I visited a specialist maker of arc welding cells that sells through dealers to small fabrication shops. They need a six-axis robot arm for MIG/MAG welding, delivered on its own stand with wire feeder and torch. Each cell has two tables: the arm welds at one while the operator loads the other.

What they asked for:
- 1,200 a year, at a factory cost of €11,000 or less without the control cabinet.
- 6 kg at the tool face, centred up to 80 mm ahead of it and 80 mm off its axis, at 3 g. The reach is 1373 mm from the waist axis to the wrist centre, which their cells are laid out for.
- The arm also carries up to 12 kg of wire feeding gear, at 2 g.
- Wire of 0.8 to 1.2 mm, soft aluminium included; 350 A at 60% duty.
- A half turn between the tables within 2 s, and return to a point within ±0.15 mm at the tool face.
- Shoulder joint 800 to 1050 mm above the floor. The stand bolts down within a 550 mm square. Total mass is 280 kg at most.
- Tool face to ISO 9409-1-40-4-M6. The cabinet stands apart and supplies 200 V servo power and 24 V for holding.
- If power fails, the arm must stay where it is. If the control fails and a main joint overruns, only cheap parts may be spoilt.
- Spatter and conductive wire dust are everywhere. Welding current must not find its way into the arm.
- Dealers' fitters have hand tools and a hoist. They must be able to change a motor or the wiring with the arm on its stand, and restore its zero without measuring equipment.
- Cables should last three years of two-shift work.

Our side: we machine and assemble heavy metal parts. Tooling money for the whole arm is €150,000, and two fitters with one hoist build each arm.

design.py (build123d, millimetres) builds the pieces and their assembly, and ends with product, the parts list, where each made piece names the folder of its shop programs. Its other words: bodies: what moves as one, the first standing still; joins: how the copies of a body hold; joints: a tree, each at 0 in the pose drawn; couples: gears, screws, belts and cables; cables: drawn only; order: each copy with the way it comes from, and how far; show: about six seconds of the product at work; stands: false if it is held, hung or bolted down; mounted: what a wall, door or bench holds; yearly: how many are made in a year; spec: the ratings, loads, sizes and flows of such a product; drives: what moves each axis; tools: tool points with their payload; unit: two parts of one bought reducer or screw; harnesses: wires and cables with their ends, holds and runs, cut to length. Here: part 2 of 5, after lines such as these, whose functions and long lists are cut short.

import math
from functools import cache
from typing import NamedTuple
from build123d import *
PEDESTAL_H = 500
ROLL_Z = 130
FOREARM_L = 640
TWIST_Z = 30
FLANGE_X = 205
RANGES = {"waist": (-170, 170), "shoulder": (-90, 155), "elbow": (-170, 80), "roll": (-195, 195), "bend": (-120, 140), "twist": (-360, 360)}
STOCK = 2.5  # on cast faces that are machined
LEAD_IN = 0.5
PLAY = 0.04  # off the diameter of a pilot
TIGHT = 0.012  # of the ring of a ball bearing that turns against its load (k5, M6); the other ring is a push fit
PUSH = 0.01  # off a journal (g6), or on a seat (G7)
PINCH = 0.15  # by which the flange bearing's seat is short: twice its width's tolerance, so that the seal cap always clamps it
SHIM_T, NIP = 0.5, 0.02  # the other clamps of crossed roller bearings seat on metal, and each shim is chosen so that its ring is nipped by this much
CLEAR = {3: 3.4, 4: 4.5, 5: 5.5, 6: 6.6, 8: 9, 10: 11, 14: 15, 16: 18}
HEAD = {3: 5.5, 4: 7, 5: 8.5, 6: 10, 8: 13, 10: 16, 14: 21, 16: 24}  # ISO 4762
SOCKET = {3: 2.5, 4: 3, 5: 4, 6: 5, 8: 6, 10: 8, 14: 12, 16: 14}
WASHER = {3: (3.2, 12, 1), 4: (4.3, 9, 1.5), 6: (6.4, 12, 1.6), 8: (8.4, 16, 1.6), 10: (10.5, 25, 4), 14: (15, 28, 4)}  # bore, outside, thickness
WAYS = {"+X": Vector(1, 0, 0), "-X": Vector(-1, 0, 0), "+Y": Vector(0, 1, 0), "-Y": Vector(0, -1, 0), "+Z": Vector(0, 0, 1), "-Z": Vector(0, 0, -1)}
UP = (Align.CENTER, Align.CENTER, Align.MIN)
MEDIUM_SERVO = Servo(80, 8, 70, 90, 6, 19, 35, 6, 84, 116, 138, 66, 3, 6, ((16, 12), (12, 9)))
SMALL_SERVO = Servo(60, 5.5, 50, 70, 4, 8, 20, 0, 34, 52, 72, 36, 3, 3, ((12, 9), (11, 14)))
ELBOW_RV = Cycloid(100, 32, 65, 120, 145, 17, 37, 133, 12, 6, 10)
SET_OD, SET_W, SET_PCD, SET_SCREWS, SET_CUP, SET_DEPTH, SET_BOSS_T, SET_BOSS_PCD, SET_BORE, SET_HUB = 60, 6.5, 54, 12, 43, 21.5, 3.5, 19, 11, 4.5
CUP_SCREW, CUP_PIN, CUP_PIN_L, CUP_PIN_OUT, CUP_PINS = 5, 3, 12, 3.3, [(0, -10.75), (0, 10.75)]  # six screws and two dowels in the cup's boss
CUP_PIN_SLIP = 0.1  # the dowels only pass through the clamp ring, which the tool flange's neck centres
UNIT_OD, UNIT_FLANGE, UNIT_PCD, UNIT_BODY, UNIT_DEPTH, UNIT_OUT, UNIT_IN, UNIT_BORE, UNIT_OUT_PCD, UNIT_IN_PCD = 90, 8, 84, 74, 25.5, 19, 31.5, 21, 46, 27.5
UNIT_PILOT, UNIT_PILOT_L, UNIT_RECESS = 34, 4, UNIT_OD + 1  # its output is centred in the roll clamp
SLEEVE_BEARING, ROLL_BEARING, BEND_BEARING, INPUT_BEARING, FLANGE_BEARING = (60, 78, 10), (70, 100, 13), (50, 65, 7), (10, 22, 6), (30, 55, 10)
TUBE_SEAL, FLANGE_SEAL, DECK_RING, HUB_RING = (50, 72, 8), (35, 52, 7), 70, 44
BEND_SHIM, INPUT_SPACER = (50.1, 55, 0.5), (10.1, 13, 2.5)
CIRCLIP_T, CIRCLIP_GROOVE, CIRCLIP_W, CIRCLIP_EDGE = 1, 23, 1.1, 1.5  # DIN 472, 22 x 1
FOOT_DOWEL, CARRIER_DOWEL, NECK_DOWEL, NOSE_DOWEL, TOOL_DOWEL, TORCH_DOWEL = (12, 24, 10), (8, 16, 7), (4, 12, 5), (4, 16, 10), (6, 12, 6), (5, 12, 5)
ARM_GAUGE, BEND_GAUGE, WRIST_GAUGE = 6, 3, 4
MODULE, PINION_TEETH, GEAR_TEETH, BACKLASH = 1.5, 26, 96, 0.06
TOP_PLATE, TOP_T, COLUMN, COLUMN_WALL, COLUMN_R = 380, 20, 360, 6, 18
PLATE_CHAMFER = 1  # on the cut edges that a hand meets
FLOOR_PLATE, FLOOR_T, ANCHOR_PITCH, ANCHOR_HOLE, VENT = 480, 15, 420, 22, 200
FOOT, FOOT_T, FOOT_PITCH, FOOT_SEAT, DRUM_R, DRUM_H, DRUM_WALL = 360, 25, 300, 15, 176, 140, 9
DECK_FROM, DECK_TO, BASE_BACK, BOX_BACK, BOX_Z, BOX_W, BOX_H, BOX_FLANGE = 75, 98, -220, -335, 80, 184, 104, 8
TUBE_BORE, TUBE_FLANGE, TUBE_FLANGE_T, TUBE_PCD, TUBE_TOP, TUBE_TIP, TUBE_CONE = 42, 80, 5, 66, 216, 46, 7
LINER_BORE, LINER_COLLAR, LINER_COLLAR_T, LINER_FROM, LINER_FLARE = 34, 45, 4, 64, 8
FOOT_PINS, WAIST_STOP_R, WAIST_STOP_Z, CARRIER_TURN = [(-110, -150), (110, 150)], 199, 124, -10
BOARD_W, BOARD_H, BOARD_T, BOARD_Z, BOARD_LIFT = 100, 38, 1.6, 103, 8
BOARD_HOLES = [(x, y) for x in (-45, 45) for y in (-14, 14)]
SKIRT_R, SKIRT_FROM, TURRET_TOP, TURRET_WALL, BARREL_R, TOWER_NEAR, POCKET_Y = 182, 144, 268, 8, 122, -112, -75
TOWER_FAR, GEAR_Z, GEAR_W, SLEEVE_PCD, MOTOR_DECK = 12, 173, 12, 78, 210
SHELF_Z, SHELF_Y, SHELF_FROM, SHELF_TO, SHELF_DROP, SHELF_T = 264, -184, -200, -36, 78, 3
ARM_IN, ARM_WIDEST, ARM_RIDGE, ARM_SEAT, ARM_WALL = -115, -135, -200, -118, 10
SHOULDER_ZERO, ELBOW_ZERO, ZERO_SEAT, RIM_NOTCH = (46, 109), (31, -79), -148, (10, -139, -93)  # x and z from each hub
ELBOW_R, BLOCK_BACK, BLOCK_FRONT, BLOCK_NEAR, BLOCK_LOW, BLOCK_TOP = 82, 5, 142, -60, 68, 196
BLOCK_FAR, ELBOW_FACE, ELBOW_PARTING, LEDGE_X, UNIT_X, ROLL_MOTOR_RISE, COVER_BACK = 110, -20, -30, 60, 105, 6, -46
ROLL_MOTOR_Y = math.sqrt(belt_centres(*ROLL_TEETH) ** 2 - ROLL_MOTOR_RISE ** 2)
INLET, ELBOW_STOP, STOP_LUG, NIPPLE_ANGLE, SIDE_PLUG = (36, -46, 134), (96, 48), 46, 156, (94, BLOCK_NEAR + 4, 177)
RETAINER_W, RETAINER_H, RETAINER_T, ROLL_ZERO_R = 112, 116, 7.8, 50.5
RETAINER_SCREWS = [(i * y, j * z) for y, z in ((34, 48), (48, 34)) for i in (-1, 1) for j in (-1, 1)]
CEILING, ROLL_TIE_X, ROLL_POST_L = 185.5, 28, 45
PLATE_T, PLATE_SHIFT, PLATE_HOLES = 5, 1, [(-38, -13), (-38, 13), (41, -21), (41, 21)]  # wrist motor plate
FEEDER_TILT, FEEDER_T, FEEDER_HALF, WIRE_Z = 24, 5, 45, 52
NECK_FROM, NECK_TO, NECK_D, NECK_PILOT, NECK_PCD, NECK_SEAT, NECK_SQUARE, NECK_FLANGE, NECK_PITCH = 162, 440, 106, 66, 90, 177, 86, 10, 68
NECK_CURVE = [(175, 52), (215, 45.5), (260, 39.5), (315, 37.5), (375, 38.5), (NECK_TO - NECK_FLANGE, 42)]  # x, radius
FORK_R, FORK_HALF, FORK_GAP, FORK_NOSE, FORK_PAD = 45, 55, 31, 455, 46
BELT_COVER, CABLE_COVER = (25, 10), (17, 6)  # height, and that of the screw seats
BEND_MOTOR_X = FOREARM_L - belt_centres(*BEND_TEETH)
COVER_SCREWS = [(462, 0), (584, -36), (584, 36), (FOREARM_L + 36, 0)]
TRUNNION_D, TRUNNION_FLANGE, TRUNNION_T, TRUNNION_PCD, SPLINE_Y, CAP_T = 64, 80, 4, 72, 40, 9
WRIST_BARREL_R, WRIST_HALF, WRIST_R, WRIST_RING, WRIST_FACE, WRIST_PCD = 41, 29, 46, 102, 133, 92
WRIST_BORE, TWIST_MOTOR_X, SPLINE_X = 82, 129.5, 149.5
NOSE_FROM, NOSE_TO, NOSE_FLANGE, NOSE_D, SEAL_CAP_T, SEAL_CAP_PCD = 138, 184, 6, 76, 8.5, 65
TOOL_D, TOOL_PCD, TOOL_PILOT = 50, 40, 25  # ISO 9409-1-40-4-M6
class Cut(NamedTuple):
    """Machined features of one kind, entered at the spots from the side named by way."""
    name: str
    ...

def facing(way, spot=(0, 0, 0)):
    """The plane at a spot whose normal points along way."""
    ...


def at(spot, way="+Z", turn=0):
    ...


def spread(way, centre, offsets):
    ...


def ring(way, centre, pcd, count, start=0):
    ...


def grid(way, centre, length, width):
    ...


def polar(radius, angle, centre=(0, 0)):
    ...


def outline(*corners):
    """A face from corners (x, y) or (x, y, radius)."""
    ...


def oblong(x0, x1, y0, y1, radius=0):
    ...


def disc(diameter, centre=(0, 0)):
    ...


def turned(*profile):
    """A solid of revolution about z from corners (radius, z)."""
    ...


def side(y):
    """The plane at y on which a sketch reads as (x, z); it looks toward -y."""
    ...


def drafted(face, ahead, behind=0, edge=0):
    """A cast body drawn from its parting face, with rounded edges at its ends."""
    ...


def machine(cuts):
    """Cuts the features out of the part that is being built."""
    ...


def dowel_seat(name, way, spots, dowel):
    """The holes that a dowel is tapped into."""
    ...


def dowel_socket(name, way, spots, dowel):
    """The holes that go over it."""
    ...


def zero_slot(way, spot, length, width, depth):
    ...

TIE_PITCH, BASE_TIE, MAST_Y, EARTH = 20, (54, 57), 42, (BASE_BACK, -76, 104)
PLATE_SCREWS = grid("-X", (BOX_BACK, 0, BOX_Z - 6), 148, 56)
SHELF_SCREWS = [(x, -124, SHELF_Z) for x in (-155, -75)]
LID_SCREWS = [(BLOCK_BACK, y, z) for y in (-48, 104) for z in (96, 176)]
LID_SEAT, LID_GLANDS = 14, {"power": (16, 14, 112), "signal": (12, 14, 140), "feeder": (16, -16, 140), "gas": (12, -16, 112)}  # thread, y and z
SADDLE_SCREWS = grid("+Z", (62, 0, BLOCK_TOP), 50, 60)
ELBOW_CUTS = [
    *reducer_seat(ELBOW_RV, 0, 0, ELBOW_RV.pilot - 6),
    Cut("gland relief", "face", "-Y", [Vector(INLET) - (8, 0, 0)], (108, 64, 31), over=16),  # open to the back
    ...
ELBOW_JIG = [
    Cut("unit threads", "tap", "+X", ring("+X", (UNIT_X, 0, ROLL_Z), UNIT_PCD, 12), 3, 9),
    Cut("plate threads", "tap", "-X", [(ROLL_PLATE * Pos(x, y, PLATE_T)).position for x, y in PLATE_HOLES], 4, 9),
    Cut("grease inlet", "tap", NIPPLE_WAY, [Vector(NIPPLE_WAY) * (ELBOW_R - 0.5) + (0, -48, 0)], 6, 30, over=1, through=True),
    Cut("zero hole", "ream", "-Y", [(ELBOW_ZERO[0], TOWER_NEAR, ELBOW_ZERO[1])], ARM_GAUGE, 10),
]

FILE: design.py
@cache
def elbow_body():
    def section(x, near, far, low, high, radius):
        fall = math.tan(math.radians(1.2))
        a, b = fall * (ELBOW_PARTING - near), fall * (far - ELBOW_PARTING)
        return Plane.YZ.offset(x) * outline((near, low + a, radius), (ELBOW_PARTING, low), (far, low + b, radius), (far, high - b, radius), (ELBOW_PARTING, high), (near, high - a, radius))

    top = BLOCK_TOP + 4
    with BuildPart() as block:
        loft([section(0, BLOCK_NEAR, BLOCK_FAR, BLOCK_LOW + 8, top, 12), section(96, BLOCK_NEAR, BLOCK_FAR, BLOCK_LOW, top, 12), section(128, BLOCK_NEAR, 64, BLOCK_LOW, top - 2, 16),
              section(BLOCK_FRONT + 5, -56, 57, ROLL_Z - 58, ROLL_Z + 60, 21)], ruled=True)
        extrude(outline((BLOCK_BACK - 3.5, -70), (BLOCK_FRONT + 3, -70), (BLOCK_FRONT + 4, ELBOW_PARTING), (BLOCK_FRONT + 1, 120), (BLOCK_BACK - 1.5, 120), (BLOCK_BACK - 4.5, ELBOW_PARTING)), 220, mode=Mode.INTERSECT)
    with BuildPart() as part:
        add(block.part)
        web = outline((0, 0), (50, -62), (102, -24, 24), (110, 34, 110), (144, 72, 6), (120, 100), (12, 100))
        add(drafted(side(ELBOW_PARTING) * web, ELBOW_PARTING - BLOCK_NEAR - 4, 8))
        add(drafted(side(ELBOW_PARTING) * outline((64, 20, 8), (90, 20, 8), (104, 48, 30), (130, 70, 8), (116, 96, 8), (50, 96, 8), (50, 50, 8)), 0, 70, edge=5))  # gusset on the far side
        stay = Rot(0, 0, math.degrees(math.atan2(*ELBOW_STOP[::-1]))) * oblong(ELBOW_R - 12, math.hypot(*ELBOW_STOP), -18, 18)
        for face in (disc(STOP_LUG + 4, ELBOW_STOP), stay, disc(22, ELBOW_ZERO)):  # the stop's lug, and a rib for the zero hole
            add(drafted(side(ELBOW_PARTING) * face, ELBOW_PARTING - TOWER_NEAR + STOCK, 5))
        with Locations(at((0, 0, 0), "+Y")):
            add(turned((0, TOWER_NEAR - STOCK), (ELBOW_R - 2, TOWER_NEAR - STOCK), (ELBOW_R, ELBOW_PARTING), (ELBOW_R - 0.3, ELBOW_FACE - 1, 5), (56, ELBOW_FACE - 1), (55, ELBOW_FACE + STOCK), (0, ELBOW_FACE + STOCK)))
    return part.part


@cache
def elbow_rooms():
    """The room of the roll drive, and the elbow gear chamber"""
    flange_y = ARM_SEAT + ELBOW_RV.flange_to
    with BuildPart() as room:
        extrude(Plane.YZ.offset(-24) * oblong(-36, ROLL_MOTOR_Y + 35.5, 90.5, CEILING, 10), LEDGE_X - STOCK + 24)
        extrude(Plane.YZ.offset(50) * oblong(-30, ROLL_MOTOR_Y + 30, 104, 166, 24), 38)  # belt chamber
        with Locations(at((0, 0, ROLL_Z), "+X")):
            add(turned((0, 50), (34, 50), (34, UNIT_X + STOCK), (UNIT_RECESS / 2 - 3, UNIT_X + STOCK), (UNIT_RECESS / 2 - 3, BLOCK_FRONT + 30), (0, BLOCK_FRONT + 32)))
    gears = at((0, 0, 0), "+Y") * turned((0, -140), (ELBOW_RV.flange / 2 - 2, -140), (ELBOW_RV.flange / 2 - 1, TOWER_NEAR - STOCK),
                                         (ELBOW_RV.flange / 2 - 6, flange_y - STOCK),  # as cast, the barrel's rim thickens toward its feeder
                                         (ELBOW_RV.pilot / 2 - 3, flange_y - STOCK), (ELBOW_RV.pilot / 2 - 3, -42, 3),
                                         (MEDIUM_SERVO.pilot / 2 - 3, -42), (MEDIUM_SERVO.pilot / 2 - 3, ELBOW_FACE + STOCK), (MEDIUM_SERVO.pilot / 2 - 4, 10), (0, 10))
    return room.part, gears


@cache
def make_elbow_housing():
    with BuildPart() as part:
        add(elbow_body())
        add(elbow_rooms(), mode=Mode.SUBTRACT)
        machine(ELBOW_CUTS + ELBOW_JIG)
    return part.part


LID_CUTS = [
    Cut("joint face", "face", "+X", [(BLOCK_BACK, 25, 141)], (180, 120, 0), over=STOCK + 1),
    Cut("screw seats", "face", "-X", [(x - LID_SEAT, y, z) for x, y, z in LID_SCREWS], 10, over=2),
    Cut("screw holes", "drill", "+X", LID_SCREWS, CLEAR[4], LID_SEAT + 1.5),
    *[Cut(f"{name} gland thread", "tap", "-X", [(COVER_BACK, y, z)], thread, 5, through=True, fine=True) for name, (thread, y, z) in LID_GLANDS.items()],
]
LID_JIG = [Cut("accessory thread", "tap", (-0.1, -1, 0), [(-28, -38.8, 110)], 6, 6, through=True)]


@cache
def lid_body():
    rim = BLOCK_BACK + STOCK
    with BuildPart() as part:
        loft([Plane.YZ.offset(rim - 1) * oblong(-42, 99, 88, 192, 14), Plane.YZ.offset(COVER_BACK) * oblong(-37, 96.5, 91, 166, 14)])
        fillet(part.faces().sort_by(Axis.X)[0].edges(), 8)
        loft([Plane.YZ.offset(rim) * oblong(-57, 109, 87, 194, 12), Plane.YZ.offset(BLOCK_BACK - LID_SEAT - 1.5) * oblong(-56, 108.5, 87.5, 186, 12)])
        add(lid_room(), mode=Mode.SUBTRACT)
    return part.part


def lid_room():
    with BuildPart() as part:
        loft([Plane.YZ.offset(BLOCK_BACK + STOCK) * oblong(-37, 94.5, 92.5, 187, 10), Plane.YZ.offset(COVER_BACK + 5) * oblong(-32, 91.5, 96, 162, 10)])
        fillet(part.faces().sort_by(Axis.X)[0].edges(), 3)
    return part.part


@cache
def make_elbow_cover():
    with BuildPart() as part:
        add(lid_body())
        machine(LID_CUTS + LID_JIG)
    return part.part


# ---------------------------------------------------------------- forearm
NECK_PIN, FORK_PIN = polar(NECK_PCD / 2, 45), (NECK_TO, 0, 38)
NECK_CUTS = [
    Cut("rear face", "face", "-X", [(NECK_FROM, 0, 0)], NECK_D + 8, over=STOCK + 1, rough=50),
    Cut("rear pilot", "bore", "-X", [(NECK_FROM, 0, 0)], NECK_PILOT, 4, rough=60, fit=True),
    Cut("rear holes", "drill", "-X", ring("-X", (NECK_FROM, 0, 0), NECK_PCD, 4), CLEAR[6], NECK_SEAT - NECK_FROM),
    dowel_socket("rear dowel hole", "-X", [(NECK_FROM, *NECK_PIN)], NECK_DOWEL),
    Cut("front face", "face", "+X", [(NECK_TO, 0, 0)], 130, over=STOCK + 1, rough=50),
    Cut("front pilot", "bore", "+X", [(NECK_TO, 0, 0)], NECK_PILOT, 4, rough=60, fit=True),
    Cut("front holes", "drill", "+X", grid("+X", (NECK_TO, 0, 0), NECK_PITCH, NECK_PITCH), CLEAR[6], NECK_FLANGE + 1),
    dowel_socket("front dowel hole", "+X", [FORK_PIN], NECK_DOWEL),
    *[Cut("screw scallop", "face", way, [Vector(NECK_SEAT + middle, 0, 0) + WAYS[way] * 39], size, over=14) for way in ("+Z", "+Y", "-Z", "-Y") for middle, size in ((33, (42, 20.5, 10)), (14, (28, 20.5, 5)))],
    *[Cut("flange screw seats", "face", way, [Vector(NECK_TO - NECK_FLANGE - 4, y, 0) + WAYS[way] * 28.5 for y in (-43, 43)], (10, 38.5, 5), over=16) for way in ("+Z", "-Z")],
]


def square_block(x0, x1, width, radius):
    """A rounded square across x, with draft from z = 0."""
    h, lean = width / 2, 1
    with BuildPart() as part:
        extrude(Plane.YZ.offset(x0 - lean) * outline((-h, -h, radius), (h, -h, radius), (h + lean, 0), (h, h, radius), (-h, h, radius), (-h - lean, 0)), x1 - x0 + 2 * lean)
        extrude(side(60) * outline((x0, -h), (x1, -h), (x1 + lean, 0), (x1, h), (x0, h), (x0 - lean, 0)), 120, mode=Mode.INTERSECT)
    return part.part


@cache
def neck_body():
    with BuildPart() as part:
        with BuildSketch():
            with BuildLine():
                Polyline(NECK_CURVE[-1], (NECK_TO, NECK_CURVE[-1][1]), (NECK_TO, 0), (NECK_FROM - 4, 0), (NECK_FROM - 4, NECK_D / 2), (NECK_FROM + 4, NECK_D / 2))
                Spline((NECK_FROM + 4, NECK_D / 2), *NECK_CURVE)
            make_face()
        revolve(axis=Axis.X)
        extrude(side(60) * outline((NECK_FROM - 1.5, -60), (NECK_FROM - 3, 0), (NECK_FROM - 1.5, 60), (100, 60), (100, -60)), 120, mode=Mode.SUBTRACT)  # draft on the rear face
        add(square_block(NECK_TO - NECK_FLANGE, NECK_TO + 1.5, NECK_SQUARE, 12))
    return part.part


@cache
def neck_room():
    return at((0, 0, 0), "+X") * turned((0, NECK_FROM - 41), (30, NECK_FROM - 40), (30, NECK_FROM + 10), (34, NECK_FROM + 16), (34, 240), (31.5, 300), (33, 380), (33, NECK_TO - 24), (30, NECK_TO - 14), (30, NECK_TO + 40), (0, NECK_TO + 41))


@cache
def make_forearm_neck():
    with BuildPart() as part:
        add(neck_body())
        add(neck_room(), mode=Mode.SUBTRACT)
        machine(NECK_CUTS)
    return part.part


FORK_POST, FORK_MOUNT = (NECK_TO - 3, 14, 0), (570, -FORK_HALF, 0)  # where the wrist's leads are tied
FORK_CUTS = [
    Cut("pilot face", "face", "-X", [(NECK_TO - 3, 0, 0)], 130, over=STOCK + 1, rough=0),
    Cut("joint face", "bore", "-X", [(NECK_TO - 3, 0, 0)], 130, 3, island=NECK_PILOT - PLAY),
    Cut("neck threads", "tap", "-X", grid("-X", (NECK_TO, 0, 0), NECK_PITCH, NECK_PITCH), 6, 13),
    Cut("post thread", "tap", "-X", [FORK_POST], 4, 10),
    dowel_seat("dowel hole", "-X", [FORK_PIN], NECK_DOWEL),
    Cut("zero hole", "ream", "+Y", [(FOREARM_L - TRUNNION_PCD / 2, FORK_HALF - TRUNNION_T, 0)], BEND_GAUGE, FORK_HALF - TRUNNION_T - FORK_GAP, through=True),
    *[cut for way, y in (("+Y", FORK_HALF), ("-Y", -FORK_HALF)) for cut in (
        Cut("cover face", "face", way, [(570, y, 0)], (240, 96, 0), over=STOCK + 1.5),
        Cut("flange recess", "bore", way, [(FOREARM_L, y, 0)], TRUNNION_FLANGE + 0.4, TRUNNION_T),
        Cut("trunnion threads", "tap", way, ring(way, Vector(FOREARM_L, y, 0) - WAYS[way] * TRUNNION_T, TRUNNION_PCD, 6, 30), 3, 9),
        Cut("cover threads", "tap", way, [(x, y, z) for x, z in COVER_SCREWS], 4, 12))],
    Cut("trunnion bores", "bore", "+Y", [(FOREARM_L, FORK_HALF - TRUNNION_T, 0)], TRUNNION_D, FORK_HALF - TRUNNION_T - FORK_GAP + 1, fit=True),
    Cut("trunnion bores", "bore", "-Y", [(FOREARM_L, TRUNNION_T - FORK_HALF, 0)], TRUNNION_D, FORK_HALF - TRUNNION_T - FORK_GAP + 1, fit=True),
    Cut("motor pocket", "pocket", "+Y", [(BEND_MOTOR_X, FORK_HALF, 0)], (64, 63, 5), 13),
    Cut("plate threads", "tap", "+Y", spread("+Y", (BEND_MOTOR_X, FORK_HALF, 0), PLATE_HOLES), 4, 9),
    Cut("mount thread", "tap", "-Y", [FORK_MOUNT], 4, 8),
]

FORK_JIG = [Cut("accessory thread", "tap", "-Z", [(NECK_TO + 14, 0, -FORK_PAD)], 5, 8)]


def wrist_shell(gap=0):
    """The outside of the twist motor's housing, in the wrist's frame."""
    r, rim = WRIST_R + gap, WRIST_RING / 2 + gap
    return at((0, 0, TWIST_Z), "+X") * turned((0, 52 - gap), (22 + gap / 2, 54 - gap, 10), (r, 84 - gap / 2, 22), (r, WRIST_FACE - 22 - gap / 2, 10), (rim, WRIST_FACE - 14 - gap / 2, 3), (rim, WRIST_FACE + 1.5), (0, WRIST_FACE + 6))


def fork_side(inset=0, nose=0):
    """The outline of a cheek and its cover."""
    r, x = FORK_R - inset, FORK_NOSE + inset + nose
    with BuildSketch() as sketch:
        add(outline((FOREARM_L, r), (x + 28 - inset / 2, r, 26 - inset), (x, 15 - inset / 3, 14 - inset / 2), (x, inset / 3 - 15, 14 - inset / 2), (x + 28 - inset / 2, -r, 26 - inset), (FOREARM_L, -r)))
        with BuildLine():
            ThreePointArc((FOREARM_L, -r), (FOREARM_L + r, 0), (FOREARM_L, r))
            Line((FOREARM_L, r), (FOREARM_L, -r))
        make_face()
    return sketch.face()


@cache
def fork_body():
    wide, high = FORK_HALF + STOCK, FORK_R + 5
    with BuildPart() as gap:
        extrude(side(50) * outline((542, -high), (700, -high), (700, high), (516, high), (570, 4, 10), (586, -16, 10)), 100)
        extrude(Plane.YZ.offset(500) * outline((-FORK_GAP - 1, -high), (FORK_GAP + 1, -high), (FORK_GAP, 0), (FORK_GAP + 1, high), (-FORK_GAP - 1, high), (-FORK_GAP, 0)), 220, mode=Mode.INTERSECT)
    with BuildPart() as part:
        extrude(side(70) * fork_side(), 140)
        extrude(Plane.YZ.offset(400) * outline((0.5 - wide, -high), (wide - 0.5, -high), (wide + 0.5, 0), (wide - 0.5, high), (0.5 - wide, high), (-wide - 0.5, 0)), 320, mode=Mode.INTERSECT)
        add(square_block(NECK_TO - 4.5, 500, NECK_SQUARE, 12))
        add(drafted(facing("-Z", (0, 0, 6 - FORK_PAD)) * oblong(NECK_TO - 3, NECK_TO + 30, -29, 29, 2), 6))  # accessory pad
        add(gap.part, mode=Mode.SUBTRACT)
        add(Pos(FOREARM_L, 0, 0) * Rot(0, RANGES["bend"][0], 0) * wrist_shell(2), mode=Mode.SUBTRACT)  # room for the wrist folded back
    return part.part


@cache
def fork_room():
    """The bend motor's well and the cable way from the neck"""
    with BuildPart() as part:
        with Locations(at((BEND_MOTOR_X, 0, 0), "+Y")):
            add(turned((0, -86), (33, -85), (33, 85), (0, 86)))
        loft([Plane.YZ.offset(x) * disc(34, (y, 0)) for x, y in ((405, -10), (NECK_TO + 6, -10), (500, -28))], ruled=True)
    return part.part


@cache
def make_wrist_fork():
    with BuildPart() as part:
        add(fork_body())
        add(fork_room(), mode=Mode.SUBTRACT)
        machine(FORK_CUTS + FORK_JIG)
    return part.part


def cover_cuts(height, seat):
    return [Cut("joint face", "face", "-Z", [(570, 0, 0)], (240, 96, 0), over=STOCK + 1),
            Cut("screw holes", "drill", "-Z", [(x, y, 0) for x, y in COVER_SCREWS], CLEAR[4], seat),
            Cut("end screw seats", "face", "+Z", [(x + math.copysign(5, x - 570), 0, seat) for x, y in COVER_SCREWS if not y], (20, 10, 5), over=height - seat),
            Cut("side screw seats", "face", "+Z", [(x, y + math.copysign(5, y), seat) for x, y in COVER_SCREWS if y], (10, 20, 5), over=height - seat)]


DRIVE_RELIEF = Cut("drive relief", "face", "-Z", [(FOREARM_L, 0, 5)], SET_OD + 3, over=5, rough=SET_PCD)  # the end boss clears the bearing cap and its screws by 1.5


def cover_sections(*levels):
    return [Plane.XY.offset(z) * fork_side(inset, nose) for z, inset, nose in levels]


@cache
def cover_room(height):
    with BuildPart() as part:
        loft(cover_sections((-STOCK, 4, 0), (height - 16, 4.6, 1), (height - 8, 9, 10), (height - 3.5, 16, 22)), ruled=True)
        for x, y in COVER_SCREWS:
            outward = math.copysign(90, y) if y else 0 if x > FOREARM_L else 180
            loft([Pos(x, y, z) * Rot(0, 0, outward) * oblong(-r, 20, -r - 2, r + 2, r) for z, r in ((-STOCK - 1, 5.4), (height, 9.5))], mode=Mode.SUBTRACT)  # screw boss
    return part.part


@cache
def cover_body(height):
    with BuildPart() as part:
        loft(cover_sections((-STOCK, 0, 0), (height - 15, 0.6, 0), (height - 5.5, 5.5, 8), (height, 14, 20)), ruled=True)
        add(cover_room(height), mode=Mode.SUBTRACT)
    return part.part


def fork_cover(height, seat, *reliefs):
    with BuildPart() as part:
        add(cover_body(height))
        machine([*cover_cuts(height, seat), *reliefs])
    return part.part


@cache
def make_belt_cover():
    return fork_cover(*BELT_COVER, DRIVE_RELIEF)


@cache
def make_cable_cover():
    return fork_cover(*CABLE_COVER)


# ---------------------------------------------------------------- wrist
CUP_Y, WRIST_MOUNT = SPLINE_Y - SET_DEPTH, (16, 2, 0)
NOSE_PIN = (0, WRIST_PCD / 2)
WRIST_CUTS = [
    Cut("front face", "face", "+X", [(WRIST_FACE, 0, TWIST_Z)], WRIST_RING + 8, over=STOCK + 1, rough=70),
    Cut("plate pilot", "bore", "+X", [(WRIST_FACE, 0, TWIST_Z)], WRIST_BORE, 16, rough=76, fit=True),
    Cut("nose threads", "tap", "+X", ring("+X", (WRIST_FACE, 0, TWIST_Z), WRIST_PCD, 8, 22.5), 4, 10.5),
    dowel_seat("nose dowel hole", "+X", spread("+X", (WRIST_FACE, 0, TWIST_Z), [NOSE_PIN]), NOSE_DOWEL),
    *[cut for way, y in (("+Y", WRIST_HALF), ("-Y", -WRIST_HALF)) for cut in (
        Cut("barrel face", "face", way, [(0, y, 0)], 2 * WRIST_BARREL_R + 6, over=STOCK + 1),
        Cut("cup well", "bore", way, [(0, y, 0)], 60, BEND_BEARING[2] + 1.5),
        Cut("bearing seat", "bore", way, [(0, y, 0)], BEND_BEARING[1] - TIGHT, BEND_BEARING[2], rough=60, fit=True))],
    Cut("cup seat", "bore", "+Y", [(0, CUP_Y + 2, 0)], 48, 2, island=SET_BORE - PLAY),
    Cut("cup threads", "tap", "+Y", ring("+Y", (0, CUP_Y, 0), SET_BOSS_PCD, 6), CUP_SCREW, 11),
    Cut("cup dowel holes", "ream", "+Y", spread("+Y", (0, CUP_Y, 0), CUP_PINS), CUP_PIN, CUP_PIN_L - CUP_PIN_OUT),
    Cut("zero hole", "ream", "+Y", [(-TRUNNION_PCD / 2, WRIST_HALF, 0)], BEND_GAUGE, 6),
    Cut("cable way", "bore", "-Y", [(0, BEND_BEARING[2] + 1.5 - WRIST_HALF, 0)], 48, 5),
]
WRIST_JIG = [Cut("mount thread", "tap", "-Y", [WRIST_MOUNT], 4, 8)]


@cache
def wrist_body():
    with BuildPart() as part:
        add(wrist_shell())
        add(drafted(side(0) * disc(2 * WRIST_BARREL_R), WRIST_HALF + STOCK, WRIST_HALF + STOCK))
        add(drafted(side(0) * outline((-22, 0, 12), (10, -36, 12), (52, -12, 30), (100, -12, 12), (100, 68, 12), (76, 68, 40), (-12, 36, 12)), WRIST_HALF - 1, WRIST_HALF - 1, edge=10))
    return part.part


@cache
def wrist_room():
    """The twist motor's well and the cable way to the bend axis"""
    with BuildPart() as part:
        with Locations(at((0, 0, TWIST_Z), "+X")):
            add(turned((0, 54), (21, 54), (21, 68), (38, 82, 6), (38, WRIST_FACE + 60), (0, WRIST_FACE + 62)))
        extrude(side(WRIST_MOUNT[1]) * outline((-24, -22, 20), (20, -22, 10), (50, -5, 10), (60, 40), (-24, 22, 18)), WRIST_MOUNT[1] + 17)
        extrude(side(22) * outline((38, -4), (90, -4), (90, 40), (38, 36)), 44)
    return part.part


@cache
def make_wrist_body():
    with BuildPart() as part:
        add(wrist_body())
        add(wrist_room(), mode=Mode.SUBTRACT)
        machine(WRIST_CUTS + WRIST_JIG)
    return part.part


# ---------------------------------------------------------------- turned pieces
class Round(NamedTuple):
    """A turned piece along z from 0: its steps outside and inside, each (diameter, end) or (diameter, diameter, end) for a cone."""
    outside: list
    inside: list
    cuts: list = []
    grooves: list = []  # in the bore: diameter, start, width


def contour(steps, sense):
    """The corners (radius, z) of a row of steps, with a lead-in on each edge that stands out; sense is 1 outside, -1 inside."""
    points, start = [], 0
    for k, (*sizes, end) in enumerate(steps):
        first, last = sizes[0] / 2, sizes[-1] / 2
        rises = first and (k == 0 or sense * (first - steps[k - 1][-2] / 2) > 2 * LEAD_IN)
        falls = last and (k == len(steps) - 1 or sense * (last - steps[k + 1][0] / 2) > 2 * LEAD_IN)
        points += [(first - sense * LEAD_IN, start), (first, start + LEAD_IN)] if rises else [(first, start)]
        points += [(last, end - LEAD_IN), (last - sense * LEAD_IN, end)] if falls else [(last, end)]
        start = end
    return list(dict.fromkeys(points))


def round_piece(shape):
    with BuildPart() as part:
        revolve(Plane.XZ * outline(*contour(shape.outside, 1), *contour(shape.inside, -1)[::-1]), Axis.Z)
        for d, start, width in shape.grooves:
            extrude(Plane.XY.offset(start) * disc(d), width, mode=Mode.SUBTRACT)
        machine(shape.cuts)
    return part.part


def bolt_holes(way, z, pcd, count, screw, depth, start=0, sunk=0):
    spots = ring(way, (0, 0, z), pcd, count, start)
    holes = Cut(f"M{screw} holes", "drill", way, spots, CLEAR[screw], depth)
    return [holes, Cut(f"M{screw} counterbores", "counterbore", way, spots, HEAD[screw] + 1, sunk)] if sunk else [holes]

def bolt_threads(way, z, pcd, count, screw, depth, start=0, through=False):
    return [Cut(f"M{screw} threads", "tap", way, ring(way, (0, 0, z), pcd, count, start), screw, depth, through=through)]


TUBE_FROM, TRUNNION_FROM, ROLL_FACE = DECK_FROM - TUBE_FLANGE_T, WRIST_HALF - BEND_BEARING[2], UNIT_X + UNIT_OUT
TUBE_L, LINER_L = TUBE_TOP - TUBE_FROM, TUBE_TOP + LINER_COLLAR_T - LINER_FROM
# The forearm hangs in its own crossed roller bearing, whose inner ring is clamped between roll clamp and roll flange
ROLL_BEARING_X, ROLL_CLAMP_T, ROLL_CLAMP_PCD, ROLL_SHOULDER, ROLL_GRIP, ROLL_RIM = BLOCK_FRONT - ROLL_BEARING[2], 10, 57, 78, 19, 10.5
ROLL_FLANGE_X = ROLL_FACE + ROLL_CLAMP_T
TRUNNION_L, ROLL_FLANGE_L, ROLL_WEB, ROLL_TUBE_FROM = FORK_HALF - TRUNNION_FROM, NECK_FROM - ROLL_FLANGE_X, 7, LEDGE_X - 8
BEARING_X, CUP_X, ADAPTER_T, SENSOR_PCD = NOSE_TO - FLANGE_BEARING[2], SPLINE_X + SET_DEPTH, 16, 72
TOOL_FROM, CUP_RING_T, ADAPTER_SUNK = CUP_X - 3, 3, WASHER[6][2] + 8
NOSE_L, TOOL_L, TOOL_NECK, SPLINE_SEAT = NOSE_TO - NOSE_FROM - PINCH, FLANGE_X - TOOL_FROM, BEARING_X - TOOL_FROM, SPLINE_X - SET_W - TWIST_MOTOR_X
# The bend shaft's end screw draws wave generator, spacer and two bearings against its collar; their outer rings lie between the cap's lip and a circlip
SHAFT_SUNK, GENERATOR_L = 0.5, SET_W + SET_HUB
SHAFT_Y, BEARINGS_FROM = SPLINE_Y - 5 + SHAFT_SUNK, GENERATOR_L - SHAFT_SUNK + INPUT_SPACER[2]
BEARINGS_TO = BEARINGS_FROM + 2 * INPUT_BEARING[2]
COLLAR_TO, SHAFT_L = BEARINGS_TO + 1.5, FORK_HALF + SMALL_SERVO.shaft_l - SHAFT_Y
CAP_LIP, CAP_SEAT = (SHAFT_Y + z - SPLINE_Y - SET_W for z in (BEARINGS_FROM, BEARINGS_TO))
CAP_L = CAP_SEAT + CIRCLIP_W + CIRCLIP_EDGE
PINION_L, PINION_HUB, PINION_SET_Z, SHAFT_FLAT = 30, 32, 22, 3.5

# The tube's end is a cone of 16 degrees, which opens the seal's lip as the tube goes in from below
WAIST_TUBE = Round([(TUBE_FLANGE, TUBE_FLANGE_T), (TUBE_SEAL[0] - PLAY, TUBE_L - TUBE_CONE), (TUBE_SEAL[0] - PLAY, TUBE_TIP, TUBE_L)], [(TUBE_BORE, TUBE_L)],
                   bolt_holes("-Z", 0, TUBE_PCD, 4, 5, TUBE_FLANGE_T, 45))
# The liner stands out of both ends of the tube, so that the turning harness touches no steel; its collar is small enough to pass the seal's lip
WAIST_LINER = Round([(TUBE_BORE + 0.08, LINER_L - LINER_COLLAR_T), (LINER_COLLAR, LINER_L)],
                    [(TUBE_BORE - 4, LINER_BORE, LINER_FLARE), (LINER_BORE, LINER_L - LINER_FLARE), (LINER_BORE, TUBE_BORE - 4, LINER_L)])
CENTRE_GEAR = Round([(MODULE * (GEAR_TEETH + 2), GEAR_W)], [(64, GEAR_W)], bolt_holes("+Z", GEAR_W, SLEEVE_PCD, 6, 5, GEAR_W, sunk=5.5))
PINION = Round([(MODULE * (PINION_TEETH + 2), GEAR_W + 2), (PINION_HUB, PINION_L)], [(MEDIUM_SERVO.shaft, PINION_L)],
               [Cut("set screw thread", "tap", "+Y", [(0, PINION_HUB / 2, PINION_SET_Z)], 5, 7.5, through=True)])
ROLL_CLAMP = Round([(ROLL_SHOULDER, ROLL_BEARING_X - SHIM_T - ROLL_FACE), (ROLL_BEARING[0] - PUSH, ROLL_CLAMP_T)], [(UNIT_PILOT, ROLL_CLAMP_T)],
                   bolt_holes("-Z", 0, UNIT_OUT_PCD, 8, 4, ROLL_CLAMP_T) + bolt_holes("-Z", 0, ROLL_CLAMP_PCD, 8, 5, ROLL_CLAMP_T, 22.5, sunk=5.5))
ROLL_FLANGE = Round([(ROLL_BEARING[0] - PUSH, ROLL_BEARING_X + ROLL_BEARING[2] - ROLL_FLANGE_X), (ROLL_SHOULDER, ROLL_FLANGE_L - ROLL_RIM), (NECK_D, ROLL_FLANGE_L), (NECK_PILOT - PLAY, ROLL_FLANGE_L + 3)],
                    [(19.5, ROLL_WEB), (32, ROLL_FLANGE_L + 3)],
                    bolt_threads("-Z", 0, ROLL_CLAMP_PCD, 8, 5, 13, 22.5) + bolt_holes("+Z", ROLL_FLANGE_L + 3, UNIT_OUT_PCD, 8, 4, ROLL_FLANGE_L + 3, sunk=NECK_FROM + 3 - ROLL_FACE - ROLL_GRIP)
                    + bolt_threads("+Z", ROLL_FLANGE_L, NECK_PCD, 4, 6, ROLL_RIM, through=True)
                    + [dowel_seat("dowel hole", "+Z", [(*NECK_PIN, ROLL_FLANGE_L)], NECK_DOWEL), zero_slot("-Y", (0, -ROLL_ZERO_R, ROLL_FLANGE_L - ROLL_RIM / 2), WRIST_GAUGE, 18, NECK_D / 2 - ROLL_ZERO_R)])
ROLL_TUBE_L = ROLL_FLANGE_X + ROLL_WEB - ROLL_TUBE_FROM
ROLL_TUBE = Round([(19.55, ROLL_TUBE_L), (26, ROLL_TUBE_L + 3)], [(15, ROLL_TUBE_L + 3)])
TRUNNION = Round([(BEND_BEARING[0] - PUSH, BEND_BEARING[2] + BEND_SHIM[2]), (54, FORK_GAP - TRUNNION_FROM), (TRUNNION_D - PLAY, TRUNNION_L - TRUNNION_T), (TRUNNION_FLANGE, TRUNNION_L)], [(SET_CUP + 2, SPLINE_Y - TRUNNION_FROM), (SET_OD, TRUNNION_L)],
                 bolt_holes("+Z", TRUNNION_L, TRUNNION_PCD, 6, 3, TRUNNION_T, 30) + bolt_holes("+Z", TRUNNION_L, TRUNNION_PCD, 2, 4, TRUNNION_T) + bolt_threads("+Z", SPLINE_Y - TRUNNION_FROM, SET_PCD, SET_SCREWS, 3, 5.5))
BEARING_CAP = Round([(SET_OD - PLAY, CAP_T), (30, CAP_L)], [(SET_CUP + 2, 0.5), (18, CAP_LIP), (INPUT_BEARING[1], CAP_L)], bolt_holes("-Z", 0, SET_PCD, SET_SCREWS, 3, CAP_T),
                    [(CIRCLIP_GROOVE, CAP_SEAT, CIRCLIP_W)])
INPUT_SHAFT = Round([(SMALL_SERVO.shaft - PUSH, GENERATOR_L), (INPUT_BEARING[0] + 0.01, BEARINGS_TO), (12.5, COLLAR_TO), (SMALL_SERVO.shaft - PUSH, SHAFT_L)], [(0, SHAFT_L)],
                    [Cut("set screw flats", "face", "+X", [(SHAFT_FLAT, 0, z + 2.5) for z in (-SHAFT_SUNK, COLLAR_TO)], (14, 4, 2), over=1), Cut("end thread", "tap", "-Z", [(0, 0, 0)], 3, 6)])
TWIST_PLATE = Round([(WRIST_BORE - PLAY, WRIST_FACE - TWIST_MOTOR_X), (WRIST_RING, NOSE_FROM - TWIST_MOTOR_X), (64 - PLAY, SPLINE_SEAT + 2)], [(SMALL_SERVO.pilot, 3.5), (SET_CUP + 1, SPLINE_SEAT), (SET_OD, SPLINE_SEAT + 2)],
                    bolt_holes("+Z", NOSE_FROM - TWIST_MOTOR_X, WRIST_PCD, 8, 4, NOSE_FROM - WRIST_FACE, 22.5) + bolt_threads("+Z", NOSE_FROM - TWIST_MOTOR_X, SMALL_SERVO.pcd, 4, 4, NOSE_FROM - TWIST_MOTOR_X, 45, True)
                    + bolt_threads("+Z", SPLINE_SEAT, SET_PCD, SET_SCREWS, 3, 6.5) + [Cut("dowel hole", "ream", "+Z", [(*NOSE_PIN, NOSE_FROM - TWIST_MOTOR_X)], NOSE_DOWEL[0], NOSE_FROM - WRIST_FACE, through=True)])
NOSE = Round([(WRIST_RING, NOSE_FLANGE), (83, 24), (83, NOSE_D, 40), (NOSE_D, NOSE_L)], [(64, 17), (49, BEARING_X - NOSE_FROM), (FLANGE_BEARING[1], NOSE_L)],
             bolt_holes("-Z", 0, WRIST_PCD, 8, 4, NOSE_FLANGE, 22.5) + bolt_threads("+Z", NOSE_L, SEAL_CAP_PCD, 8, 3, 7, 22.5)
             + [Cut("dowel hole", "ream", "-Z", [(*NOSE_PIN, 0)], NOSE_DOWEL[0], NOSE_FLANGE, through=True)])
SEAL_CAP = Round([(NOSE_D, SEAL_CAP_T)], [(47, SEAL_CAP_T - FLANGE_SEAL[2] - 0.3), (FLANGE_SEAL[1], SEAL_CAP_T)],
                 bolt_holes("+Z", SEAL_CAP_T, SEAL_CAP_PCD, 8, 3, SEAL_CAP_T, 22.5, sunk=3.5) + [zero_slot("+Z", (3 - NOSE_D / 2, 0, SEAL_CAP_T - 2), 14, WRIST_GAUGE, 2)])
CLAMP_RING = Round([(37, BEARING_X - CUP_X)], [(SET_BORE, BEARING_X - CUP_X)], bolt_holes("+Z", BEARING_X - CUP_X, SET_BOSS_PCD, 6, CUP_SCREW, BEARING_X - CUP_X)
                   + [Cut("dowel holes", "drill", "+Z", [(*spot, BEARING_X - CUP_X) for spot in CUP_PINS], CUP_PIN + CUP_PIN_SLIP, BEARING_X - CUP_X, through=True)])
CUP_RING = Round([(27, CUP_RING_T)], [(SET_BORE, CUP_RING_T)], bolt_holes("+Z", CUP_RING_T, SET_BOSS_PCD, 6, CUP_SCREW, CUP_RING_T))
TOOL_PIN, SENSOR_PIN, TWIST_PIN_OUT, TOOL_SHOULDER = (TOOL_PCD / 2, 0), (-TOOL_PCD / 2, 0), CUP_PIN_OUT + BEARING_X - CUP_X, NOSE_TO + SHIM_T - TOOL_FROM
TOOL_FLANGE = Round([(SET_BORE - 0.02, TOOL_NECK), (FLANGE_BEARING[0] - PUSH, TOOL_SHOULDER), (FLANGE_SEAL[0], TOOL_L - 12), (TOOL_D, TOOL_L)], [(0, TOOL_L - 5), (TOOL_PILOT, TOOL_L)],
                    bolt_threads("-Z", TOOL_NECK, SET_BOSS_PCD, 6, CUP_SCREW, 8) + bolt_threads("+Z", TOOL_L, TOOL_PCD, 4, 6, 7.5, 45)
                    + [Cut("cup dowel holes", "ream", "-Z", [(*spot, TOOL_NECK) for spot in CUP_PINS], CUP_PIN, CUP_PIN_L - TWIST_PIN_OUT),
                       dowel_seat("dowel hole", "+Z", [(*TOOL_PIN, TOOL_L)], TOOL_DOWEL), zero_slot("+Z", (-TOOL_D / 2, 0, TOOL_L - 12.5), 10, WRIST_GAUGE, 12.5)])
# The adapter insulates the torch from the arm: the screws and the dowel of one side stay 2 or more from the metal of the other
ADAPTER_SCREWS = ring("+Z", (0, 0, 3 + ADAPTER_T), TOOL_PCD, 4, 45)
ADAPTER = Round([(TOOL_PILOT - PLAY, 3), (84, ADAPTER_T - 1), (88, 3 + ADAPTER_T), (TOOL_PILOT - PLAY, 6 + ADAPTER_T)], [(0, 6 + ADAPTER_T)],
                [Cut("M6 holes", "drill", "+Z", ADAPTER_SCREWS, CLEAR[6], ADAPTER_T), Cut("M6 counterbores", "counterbore", "+Z", ADAPTER_SCREWS, WASHER[6][1] + 1, ADAPTER_SUNK),
                 *bolt_threads("+Z", 3 + ADAPTER_T, SENSOR_PCD, 4, 5, ADAPTER_T, 45, True),
                 dowel_socket("tool dowel hole", "-Z", [(*TOOL_PIN, 3)], TOOL_DOWEL), dowel_seat("sensor dowel hole", "+Z", [(*SENSOR_PIN, 3 + ADAPTER_T)], TOOL_DOWEL)])


def stop_pin(stop):
    """Its head keeps the sleeve on, and has a thread to draw it by."""
    length = stop.depth + stop.height + stop.head
    return Round([(stop.pin + 0.04, length - stop.head), ((stop.pin + stop.sleeve) / 2, length)], [(0, length)], [Cut("drawing thread", "tap", "+Z", [(0, 0, length)], 6, 10)])


def gear_outline(teeth):
    """Involute teeth of 20 degrees, one of them on +x."""
    pitch, angle = MODULE * teeth / 2, math.radians(20)
    base, root, tip = pitch * math.cos(angle), pitch - 1.25 * MODULE, pitch + MODULE + 0.2

    def half(r):
        roll = math.acos(min(base / r, 1))
        return math.degrees((math.pi * MODULE / 2 - BACKLASH) / (2 * pitch) + math.tan(angle) - angle - math.tan(roll) + roll)

    foot = max(base, root)
    with BuildSketch() as sketch:
        with BuildLine():
            for k in range(teeth):
                middle = 360 * k / teeth
                for s in (-1, 1):
                    ThreePointArc(*[polar(r, middle + s * half(r)) for r in (foot, pitch, tip)])
                    if foot > root:
                        Line(*[polar(r, middle + s * half(foot)) for r in (root, foot)])
                Line(polar(tip, middle - half(tip)), polar(tip, middle + half(tip)))
                Line(polar(root, middle + half(foot)), polar(root, middle + 360 / teeth - half(foot)))
        make_face()
    return sketch.face()


@cache
def make_centre_gear():
    with BuildPart() as part:
        add(round_piece(CENTRE_GEAR))
        extrude(gear_outline(GEAR_TEETH), GEAR_W, dir=(0, 0, 1), mode=Mode.INTERSECT)
    return part.part


@cache
def make_waist_pinion():
    with BuildPart() as part:
        add(round_piece(PINION))
        extrude(disc(60) - gear_outline(PINION_TEETH), GEAR_W + 2, dir=(0, 0, 1), mode=Mode.SUBTRACT)
        extrude(keyway(MEDIUM_SERVO), PINION_L, mode=Mode.SUBTRACT)
    return part.part


def keyway(servo):
    return oblong(0, servo.shaft / 2 + 2.8, -servo.key / 2, servo.key / 2)  # DIN 6885


@cache
def make_waist_tube():
    return round_piece(WAIST_TUBE)


@cache
def make_waist_liner():
    return round_piece(WAIST_LINER)


@cache
def make_stop_pin(stop):
    return round_piece(stop_pin(stop))


@cache
def make_roll_clamp():
    return round_piece(ROLL_CLAMP)


@cache
def make_roll_flange():
    return round_piece(ROLL_FLANGE)


@cache
def make_roll_tube():
    return round_piece(ROLL_TUBE)


@cache
def make_trunnion():
    return round_piece(TRUNNION)


@cache
def make_bearing_cap():
    return round_piece(BEARING_CAP)


@cache
def make_bend_shaft():
    return round_piece(INPUT_SHAFT)


@cache
def make_twist_plate():
    return round_piece(TWIST_PLATE)


@cache
def make_wrist_nose():
    return round_piece(NOSE)


@cache
def make_seal_cap():
    return round_piece(SEAL_CAP)


@cache
def make_clamp_ring():
    return round_piece(CLAMP_RING)


@cache
def make_cup_ring():
    return round_piece(CUP_RING)


@cache
def make_tool_flange():
    return round_piece(TOOL_FLANGE)


@cache
def make_sensor_adapter():
    return round_piece(ADAPTER)


# ---------------------------------------------------------------- sheet and plate
class Blank(NamedTuple):
    """A flat piece: thickness, its reach in x and y, its corner radius, cut holes (x, y, diameter), and machined features."""
    t: float
    box: tuple
    radius: float
    holes: list
    cuts: list = []


class Angle(NamedTuple):
    """A bracket with one bend, which starts at x = 0 and folds up with an inner radius of 1.5 thicknesses. Holes count from the bend."""
    t: float
    width: float
    foot: float
    leg: float
    angle: float
    holes: list
    threads: list = []  # in the leg: along, across, size

    @property
    def radius(self):
        return 1.5 * self.t

    @property
    def leg_plane(self):
        return Plane(Pos(0, 0, self.radius + self.t) * Rot(0, -self.angle, 0) * Pos(0, 0, -self.radius - self.t))

    @property
    def cuts(self):
        return [Cut("threads", "tap", tuple(-self.leg_plane.z_dir), [self.leg_plane.from_local_coords((x, y))], m, self.t, through=True) for x, y, m in self.threads]


def flat_piece(blank):
    with BuildPart() as part:
        extrude(oblong(*blank.box, blank.radius), blank.t)
        for x, y, d in blank.holes:
            extrude(disc(d, (x, y)), blank.t, mode=Mode.SUBTRACT)
        machine(blank.cuts)
    return part.part


def bent_piece(shape):
    half = shape.width / 2
    with BuildPart() as part:
        extrude(outline((-shape.foot, -half, shape.t), (0, -half), (0, half), (-shape.foot, half, shape.t)), shape.t)
        revolve(Plane.YZ * oblong(-half, half, 0, shape.t), Axis((0, 0, shape.radius + shape.t), (0, -1, 0)), shape.angle)
        extrude(shape.leg_plane * outline((0, -half), (shape.leg, -half, shape.t), (shape.leg, half, shape.t), (0, half)), shape.t)
        for x, y, d in shape.holes:
            extrude((shape.leg_plane if x > 0 else Plane.XY) * disc(d, (x, y)), shape.t, mode=Mode.SUBTRACT)
        machine(shape.cuts)
    return part.part


def square(width):
    return -width / 2, width / 2, -width / 2, width / 2


class Socket(NamedTuple):
    """A flange socket on the connector plate; its solder cups stand in rings (diameter, count)."""
    spot: tuple
    shell: float
    flange: float
    pitch: float
    screw: int
    rings: tuple


PANEL_T, CELL_SPOT, CELL_THREAD = 3, (35, -19), 20
SOCKETS = {"Motor": Socket((-35, 0), 54, 63.5, 49.2, 4, ((44, 20), (31, 16), (19, 12))),  # MIL-DTL-5015, 36-10
           "Signal": Socket((17, 8), 23, 28, 22.6, 3, ((14, 11), (7, 6))), "Feeder": Socket((53, 8), 23, 28, 22.6, 3, ((14, 9), (5.5, 3)))}  # M23
SHELF_MIDDLE, SHELF_BEND, COUPLING_Z, COUPLING_SCREWS = (SHELF_FROM + SHELF_TO) / 2, SHELF_Y + 2.5 * SHELF_T, 223, [(x, z) for x in (-176, -86) for z in (196, 250)]
SADDLE_X, FEEDER_SCREWS, INSULATOR_T = 4, [(x, y) for x in (24, 120) for y in (-35, 35)], 6
TOP = Blank(TOP_T, square(TOP_PLATE), 22, [(0, 0, VENT)], [Cut("foot threads", "tap", "+Z", grid("+Z", (0, 0, TOP_T), FOOT_PITCH, FOOT_PITCH), 16, TOP_T, through=True),
                                                          dowel_seat("dowel holes", "+Z", [(*spot, TOP_T) for spot in FOOT_PINS], FOOT_DOWEL)])
FLOOR = Blank(FLOOR_T, square(FLOOR_PLATE), 22, [(0, 0, VENT), *[(p.X, p.Y, ANCHOR_HOLE) for p in grid("+Z", (0, 0, 0), ANCHOR_PITCH, ANCHOR_PITCH)]])
CONNECTOR_PLATE = Blank(PANEL_T, (-81, 81, -35, 35), 7, [*[(*socket.spot, socket.shell + 0.5) for socket in SOCKETS.values()], *[(p.Y, p.Z - BOX_Z + 6, CLEAR[4]) for p in PLATE_SCREWS]],
                        [*[Cut(f"{name} socket threads", "tap", "+Z", grid("+Z", (*socket.spot, PANEL_T), socket.pitch, socket.pitch), socket.screw, PANEL_T, through=True) for name, socket in SOCKETS.items()],
                         Cut("battery thread", "tap", "+Z", [(*CELL_SPOT, PANEL_T)], CELL_THREAD, PANEL_T, through=True, fine=True)])
RETAINER = Blank(RETAINER_T, (-RETAINER_W / 2, RETAINER_W / 2, -RETAINER_H / 2, RETAINER_H / 2), 22, [(0, 0, 91)],
                 [Cut("screw holes", "drill", "+Z", [(*spot, RETAINER_T) for spot in RETAINER_SCREWS], CLEAR[5], RETAINER_T),
                  Cut("counterbores", "counterbore", "+Z", [(*spot, RETAINER_T) for spot in RETAINER_SCREWS], HEAD[5] + 1, 5),
                  zero_slot("-Y", (0, -ROLL_ZERO_R, RETAINER_T / 2), WRIST_GAUGE, 16, RETAINER_H / 2 - ROLL_ZERO_R)])
MOTOR_PLATE = Blank(PLATE_T, (-43.5, 47, -31, 31), 14, [(0, 0, SMALL_SERVO.pilot + 0.3)], bolt_threads("+Z", PLATE_T, SMALL_SERVO.pcd, 4, 4, PLATE_T, 45, True)
                    + [Cut("wide holes", "drill", "+Z", spread("+Z", (0, 0, PLATE_T), PLATE_HOLES), 4 + 2 * PLATE_SHIFT, PLATE_T)])  # it shifts to tighten the belt
INSULATOR = Blank(INSULATOR_T, (-130, -10, -FEEDER_HALF, FEEDER_HALF), 5, [(-x, y, CLEAR[6]) for x, y in FEEDER_SCREWS])
COUPLING_PLATE = (-196, -70, 189, 257)  # the coupling's foot and the insulator under it, in x and z
COUPLING_INSULATOR = Blank(INSULATOR_T, COUPLING_PLATE, 5, [(*spot, CLEAR[6]) for spot in COUPLING_SCREWS])
TIE_FOOT = [(-9, 0, CLEAR[5]), (-9 - TIE_PITCH, 0, CLEAR[5])]
TIE_BRACKET = Angle(2, 14, 37, 30, 90, [*TIE_FOOT, (21, 0, 7)])
TIE_MAST = Angle(3, 20, 37, 138, 90, [*TIE_FOOT, (129, 0, 7)])
SHELF = Angle(SHELF_T, SHELF_TO - SHELF_FROM, -112 - SHELF_BEND, SHELF_DROP - 2.5 * SHELF_T, 90, [(SHELF_BEND - y, SHELF_MIDDLE - x, CLEAR[6]) for x, y, _ in SHELF_SCREWS]
              + [(SHELF_Z - 1.5 * SHELF_T - z, SHELF_MIDDLE - x, CLEAR[5]) for x, z in COUPLING_SCREWS])
SADDLE = Angle(FEEDER_T, 2 * FEEDER_HALF, 94, 132, FEEDER_TILT, [(SADDLE_X - p.X, p.Y, CLEAR[6]) for p in SADDLE_SCREWS], [(x, y, 5) for x, y in FEEDER_SCREWS])


@cache
def make_pedestal_top():
    with BuildPart() as part:
        add(flat_piece(TOP))
        chamfer([edge for face in part.faces().sort_by(SortBy.AREA)[-2:] for edge in face.outer_wire().edges()], PLATE_CHAMFER)
    return part.part


@cache
def make_pedestal_foot():
    with BuildPart() as part:
        add(flat_piece(FLOOR))
        chamfer([edge for edge in part.faces().sort_by(Axis.Z)[-1].edges() if edge.center().length > COLUMN / 2], PLATE_CHAMFER)
    return part.part


@cache
def make_connector_plate():
    return flat_piece(CONNECTOR_PLATE)


@cache
def make_roll_retainer():
    return flat_piece(RETAINER)


@cache
def make_motor_plate():
    return flat_piece(MOTOR_PLATE)


@cache
def make_feeder_insulator():
    return flat_piece(INSULATOR)


@cache
def make_coupling_insulator():
    return flat_piece(COUPLING_INSULATOR)


@cache
def make_tie_bracket():
    return bent_piece(TIE_BRACKET)


@cache
def make_tie_mast():
    return bent_piece(TIE_MAST)


@cache
def make_cable_bracket():
    return bent_piece(SHELF)


@cache
def make_feeder_bracket():
    return bent_piece(SADDLE)


@cache
def make_pedestal_column():
    with BuildPart() as part:
        with BuildSketch():
            RectangleRounded(COLUMN, COLUMN, COLUMN_R)
            RectangleRounded(COLUMN - 2 * COLUMN_WALL, COLUMN - 2 * COLUMN_WALL, COLUMN_R - COLUMN_WALL, mode=Mode.SUBTRACT)
        extrude(amount=PEDESTAL_H - TOP_T - FLOOR_T)
    return part.part


@cache
def make_encoder_board():
    with BuildPart() as part:
        Box(BOARD_W, BOARD_H, BOARD_T, align=UP)
        with Locations(*BOARD_HOLES):
            Hole(1.6)
    return part.part


# ---------------------------------------------------------------- torch holder, in the flange's frame
SENSOR_TO, SENSOR_BOSS, TORCH_Z, TORCH_D, CLAMP_X, CLAMP_L, CLAMP_W, CLAMP_H, CLAMP_GAP = 240, 252, 108, 26, 340, 42, 45, 20, 1
HOLDER_SCREWS, HOLDER_SEAT = [(SENSOR_BOSS, 0, z) for z in (-10, 8)], 12
HOLDER_PINS, TORCH_PIN = [(SENSOR_BOSS, y, 0) for y in (-15, 15)], (CLAMP_X, 0, TORCH_Z - TORCH_D / 2)  # they bring the wire's tip back to its place
CLAMP_SCREWS = [(x, y) for x in (-12, 12) for y in (-17.5, 17.5)]
HOLDER_CUTS = [
    Cut("sensor face", "face", "-X", [(SENSOR_BOSS, 0, 0)], (56, 56, 0), over=STOCK + 1),
    Cut("screw holes", "drill", "-X", HOLDER_SCREWS, CLEAR[6], 44),
    Cut("counterbores", "bore", "+X", [(x + 44, y, z) for x, y, z in HOLDER_SCREWS], 12, 44 - HOLDER_SEAT, rough=CLEAR[6]),
    Cut("torch seat", "bore", "+X", [(CLAMP_X + CLAMP_L / 2 + 1, 0, TORCH_Z)], TORCH_D, CLAMP_L + 4),
    Cut("clamp face", "face", "+Z", [(CLAMP_X, 0, TORCH_Z - CLAMP_GAP)], (56, 56, 0), over=STOCK + 1),
    Cut("clamp threads", "tap", "+Z", spread("+Z", (CLAMP_X, 0, TORCH_Z - CLAMP_GAP), CLAMP_SCREWS), 5, 12),
    dowel_seat("sensor dowel holes", "-X", HOLDER_PINS, TORCH_DOWEL),
    dowel_seat("torch peg hole", "+Z", [TORCH_PIN], TORCH_DOWEL)._replace(over=0.5),
]
HOLDER_JIG = [Cut("front accessory thread", "tap", (7, 0, -4), [(298, 0, 23.5)], 5, 8), Cut("side accessory thread", "tap", "+Y", [(276, CLAMP_W / 2, 16)], 5, 8)]
CLAMP_CUTS = [
    Cut("torch seat", "bore", "+X", [(CLAMP_L / 2, 0, -CLAMP_GAP)], TORCH_D, CLAMP_L + 0.5),
    Cut("screw holes", "drill", "+Z", spread("+Z", (0, 0, CLAMP_H), CLAMP_SCREWS), CLEAR[5], CLAMP_H),
]


@cache
def holder_body():
    back, front, top, foot = CLAMP_X - CLAMP_L / 2, CLAMP_X + CLAMP_L / 2, TORCH_Z - CLAMP_GAP + STOCK, SENSOR_BOSS - STOCK
    return drafted(side(0) * outline((foot, -22), (272, -22, 4), (328, 76, 8), (front, 80, 4), (front, top), (back, top), (back - 2, 94, 6), (270, 20, 8), (foot, 20)), CLAMP_W / 2, CLAMP_W / 2)


@cache
def make_torch_bracket():
    with BuildPart() as part:
        add(holder_body())
        machine(HOLDER_CUTS + HOLDER_JIG)
    return part.part


@cache
def make_torch_clamp():
    with BuildPart() as part:
        Box(CLAMP_L, CLAMP_W, CLAMP_H, align=UP)
        machine(CLAMP_CUTS)
    return part.part


# ---------------------------------------------------------------- bought units
def tube(bore, outside, start, end):
    return turned((bore / 2, start), (outside / 2, start), (outside / 2, end), (bore / 2, end))


def hexagon(flats, z=0):
    return Plane.XY.offset(z) * outline(*[polar(flats / math.sqrt(3), 60 * k) for k in range(6)])


def holes(spots, diameter, start, end):
    """Plain holes along z in the part that is being built."""
    with Locations(*[tuple(spot)[:2] for spot in spots]):
        add(Solid.make_cylinder(diameter / 2, end - start, Plane.XY.offset(start)), mode=Mode.SUBTRACT)


def circle(pcd, count, start=0):
    return [polar(pcd / 2, start + 360 * k / count) for k in range(count)]


@cache
def cap_screw(d, length):
    with BuildPart() as part:
        add(turned((0, -length), (0.4 * d, -length), (d / 2, 0.1 * d - length), (d / 2, 0), (HEAD[d] / 2, 0), (HEAD[d] / 2, 0.9 * d), (HEAD[d] / 2 - 0.1 * d, d), (0, d)))
        extrude(hexagon(SOCKET[d], d), -0.55 * d, mode=Mode.SUBTRACT)
    return part.part


@cache
def set_screw(d, length):
    with BuildPart() as part:
        add(turned((0, -length), (0.35 * d, -length), (d / 2, 0.15 * d - length), (d / 2, 0), (0, 0)))
        extrude(hexagon(d / 2), -0.4 * length, mode=Mode.SUBTRACT)
    return part.part


@cache
def washer(d):
    bore, outside, thickness = WASHER[d]
    return tube(bore, outside, 0, thickness)


@cache
def make_lock_nut():
    with BuildPart() as part:
        extrude(hexagon(8), 4.7)
        add(tube(0, 7.5, 0, 6.2))
        holes([(0, 0)], 5, 0, 6.2)
    return part.part


def servo_section(servo):
    if not servo.key:
        return disc(servo.square)
    with BuildSketch() as sketch:
        Rectangle(servo.square, servo.square)
        with PolarLocations(servo.pcd / 2 + 2.2 * servo.screw, 4, 45, rotate=False):
            RectangleRounded(5 * servo.screw, 5 * servo.screw, servo.screw, mode=Mode.SUBTRACT)  # channels for the flange's screws
    return sketch.face()


def servo_sockets(servo):
    """The mouths of the power and of the encoder socket."""
    if not servo.key:
        return [at((*polar(24.5, a), -servo.brake_l - 7), "-Z", 90 - a) for a in (245, 295)]
    return [at((servo.square / 2 + 8, 0, -(servo.stator_l + servo.brake_l) / 2), "+X"), at((servo.cap / 2 + 8, 0, -(servo.brake_l + servo.length) / 2), "+X")]


def socket_shell(mouth, size, height):
    return Solid.extrude(mouth * (oblong(-size[0] / 2, size[0] / 2, -size[1] / 2, size[1] / 2, min(size) / 2 - 0.5 if size[0] == size[1] else 1)), Plane(mouth).z_dir * -height)


@cache
def servo_stator(servo):
    with BuildPart() as part:
        extrude(oblong(*square(servo.square), 0.14 * servo.square), -servo.flange)
        extrude(servo_section(servo), servo.stator_l, dir=(0, 0, -1))
        add(tube(0, servo.pilot - PLAY, 0, servo.pilot_l))
        add(tube(0, 0.5 * servo.square, -servo.stator_l, -1.8 * servo.flange), mode=Mode.SUBTRACT)
        add(tube(0.62 * servo.square, 0.84 * servo.square, -servo.stator_l, -1.8 * servo.flange), mode=Mode.SUBTRACT)
        holes([(0, 0)], servo.shaft + 0.1, -servo.length, servo.pilot_l)
        holes(circle(servo.pcd, 4, 45), CLEAR[servo.screw], -servo.flange, 0)
    return part.part


@cache
def servo_winding(servo):
    return tube(0.62 * servo.square, 0.84 * servo.square, -servo.stator_l, -1.8 * servo.flange)
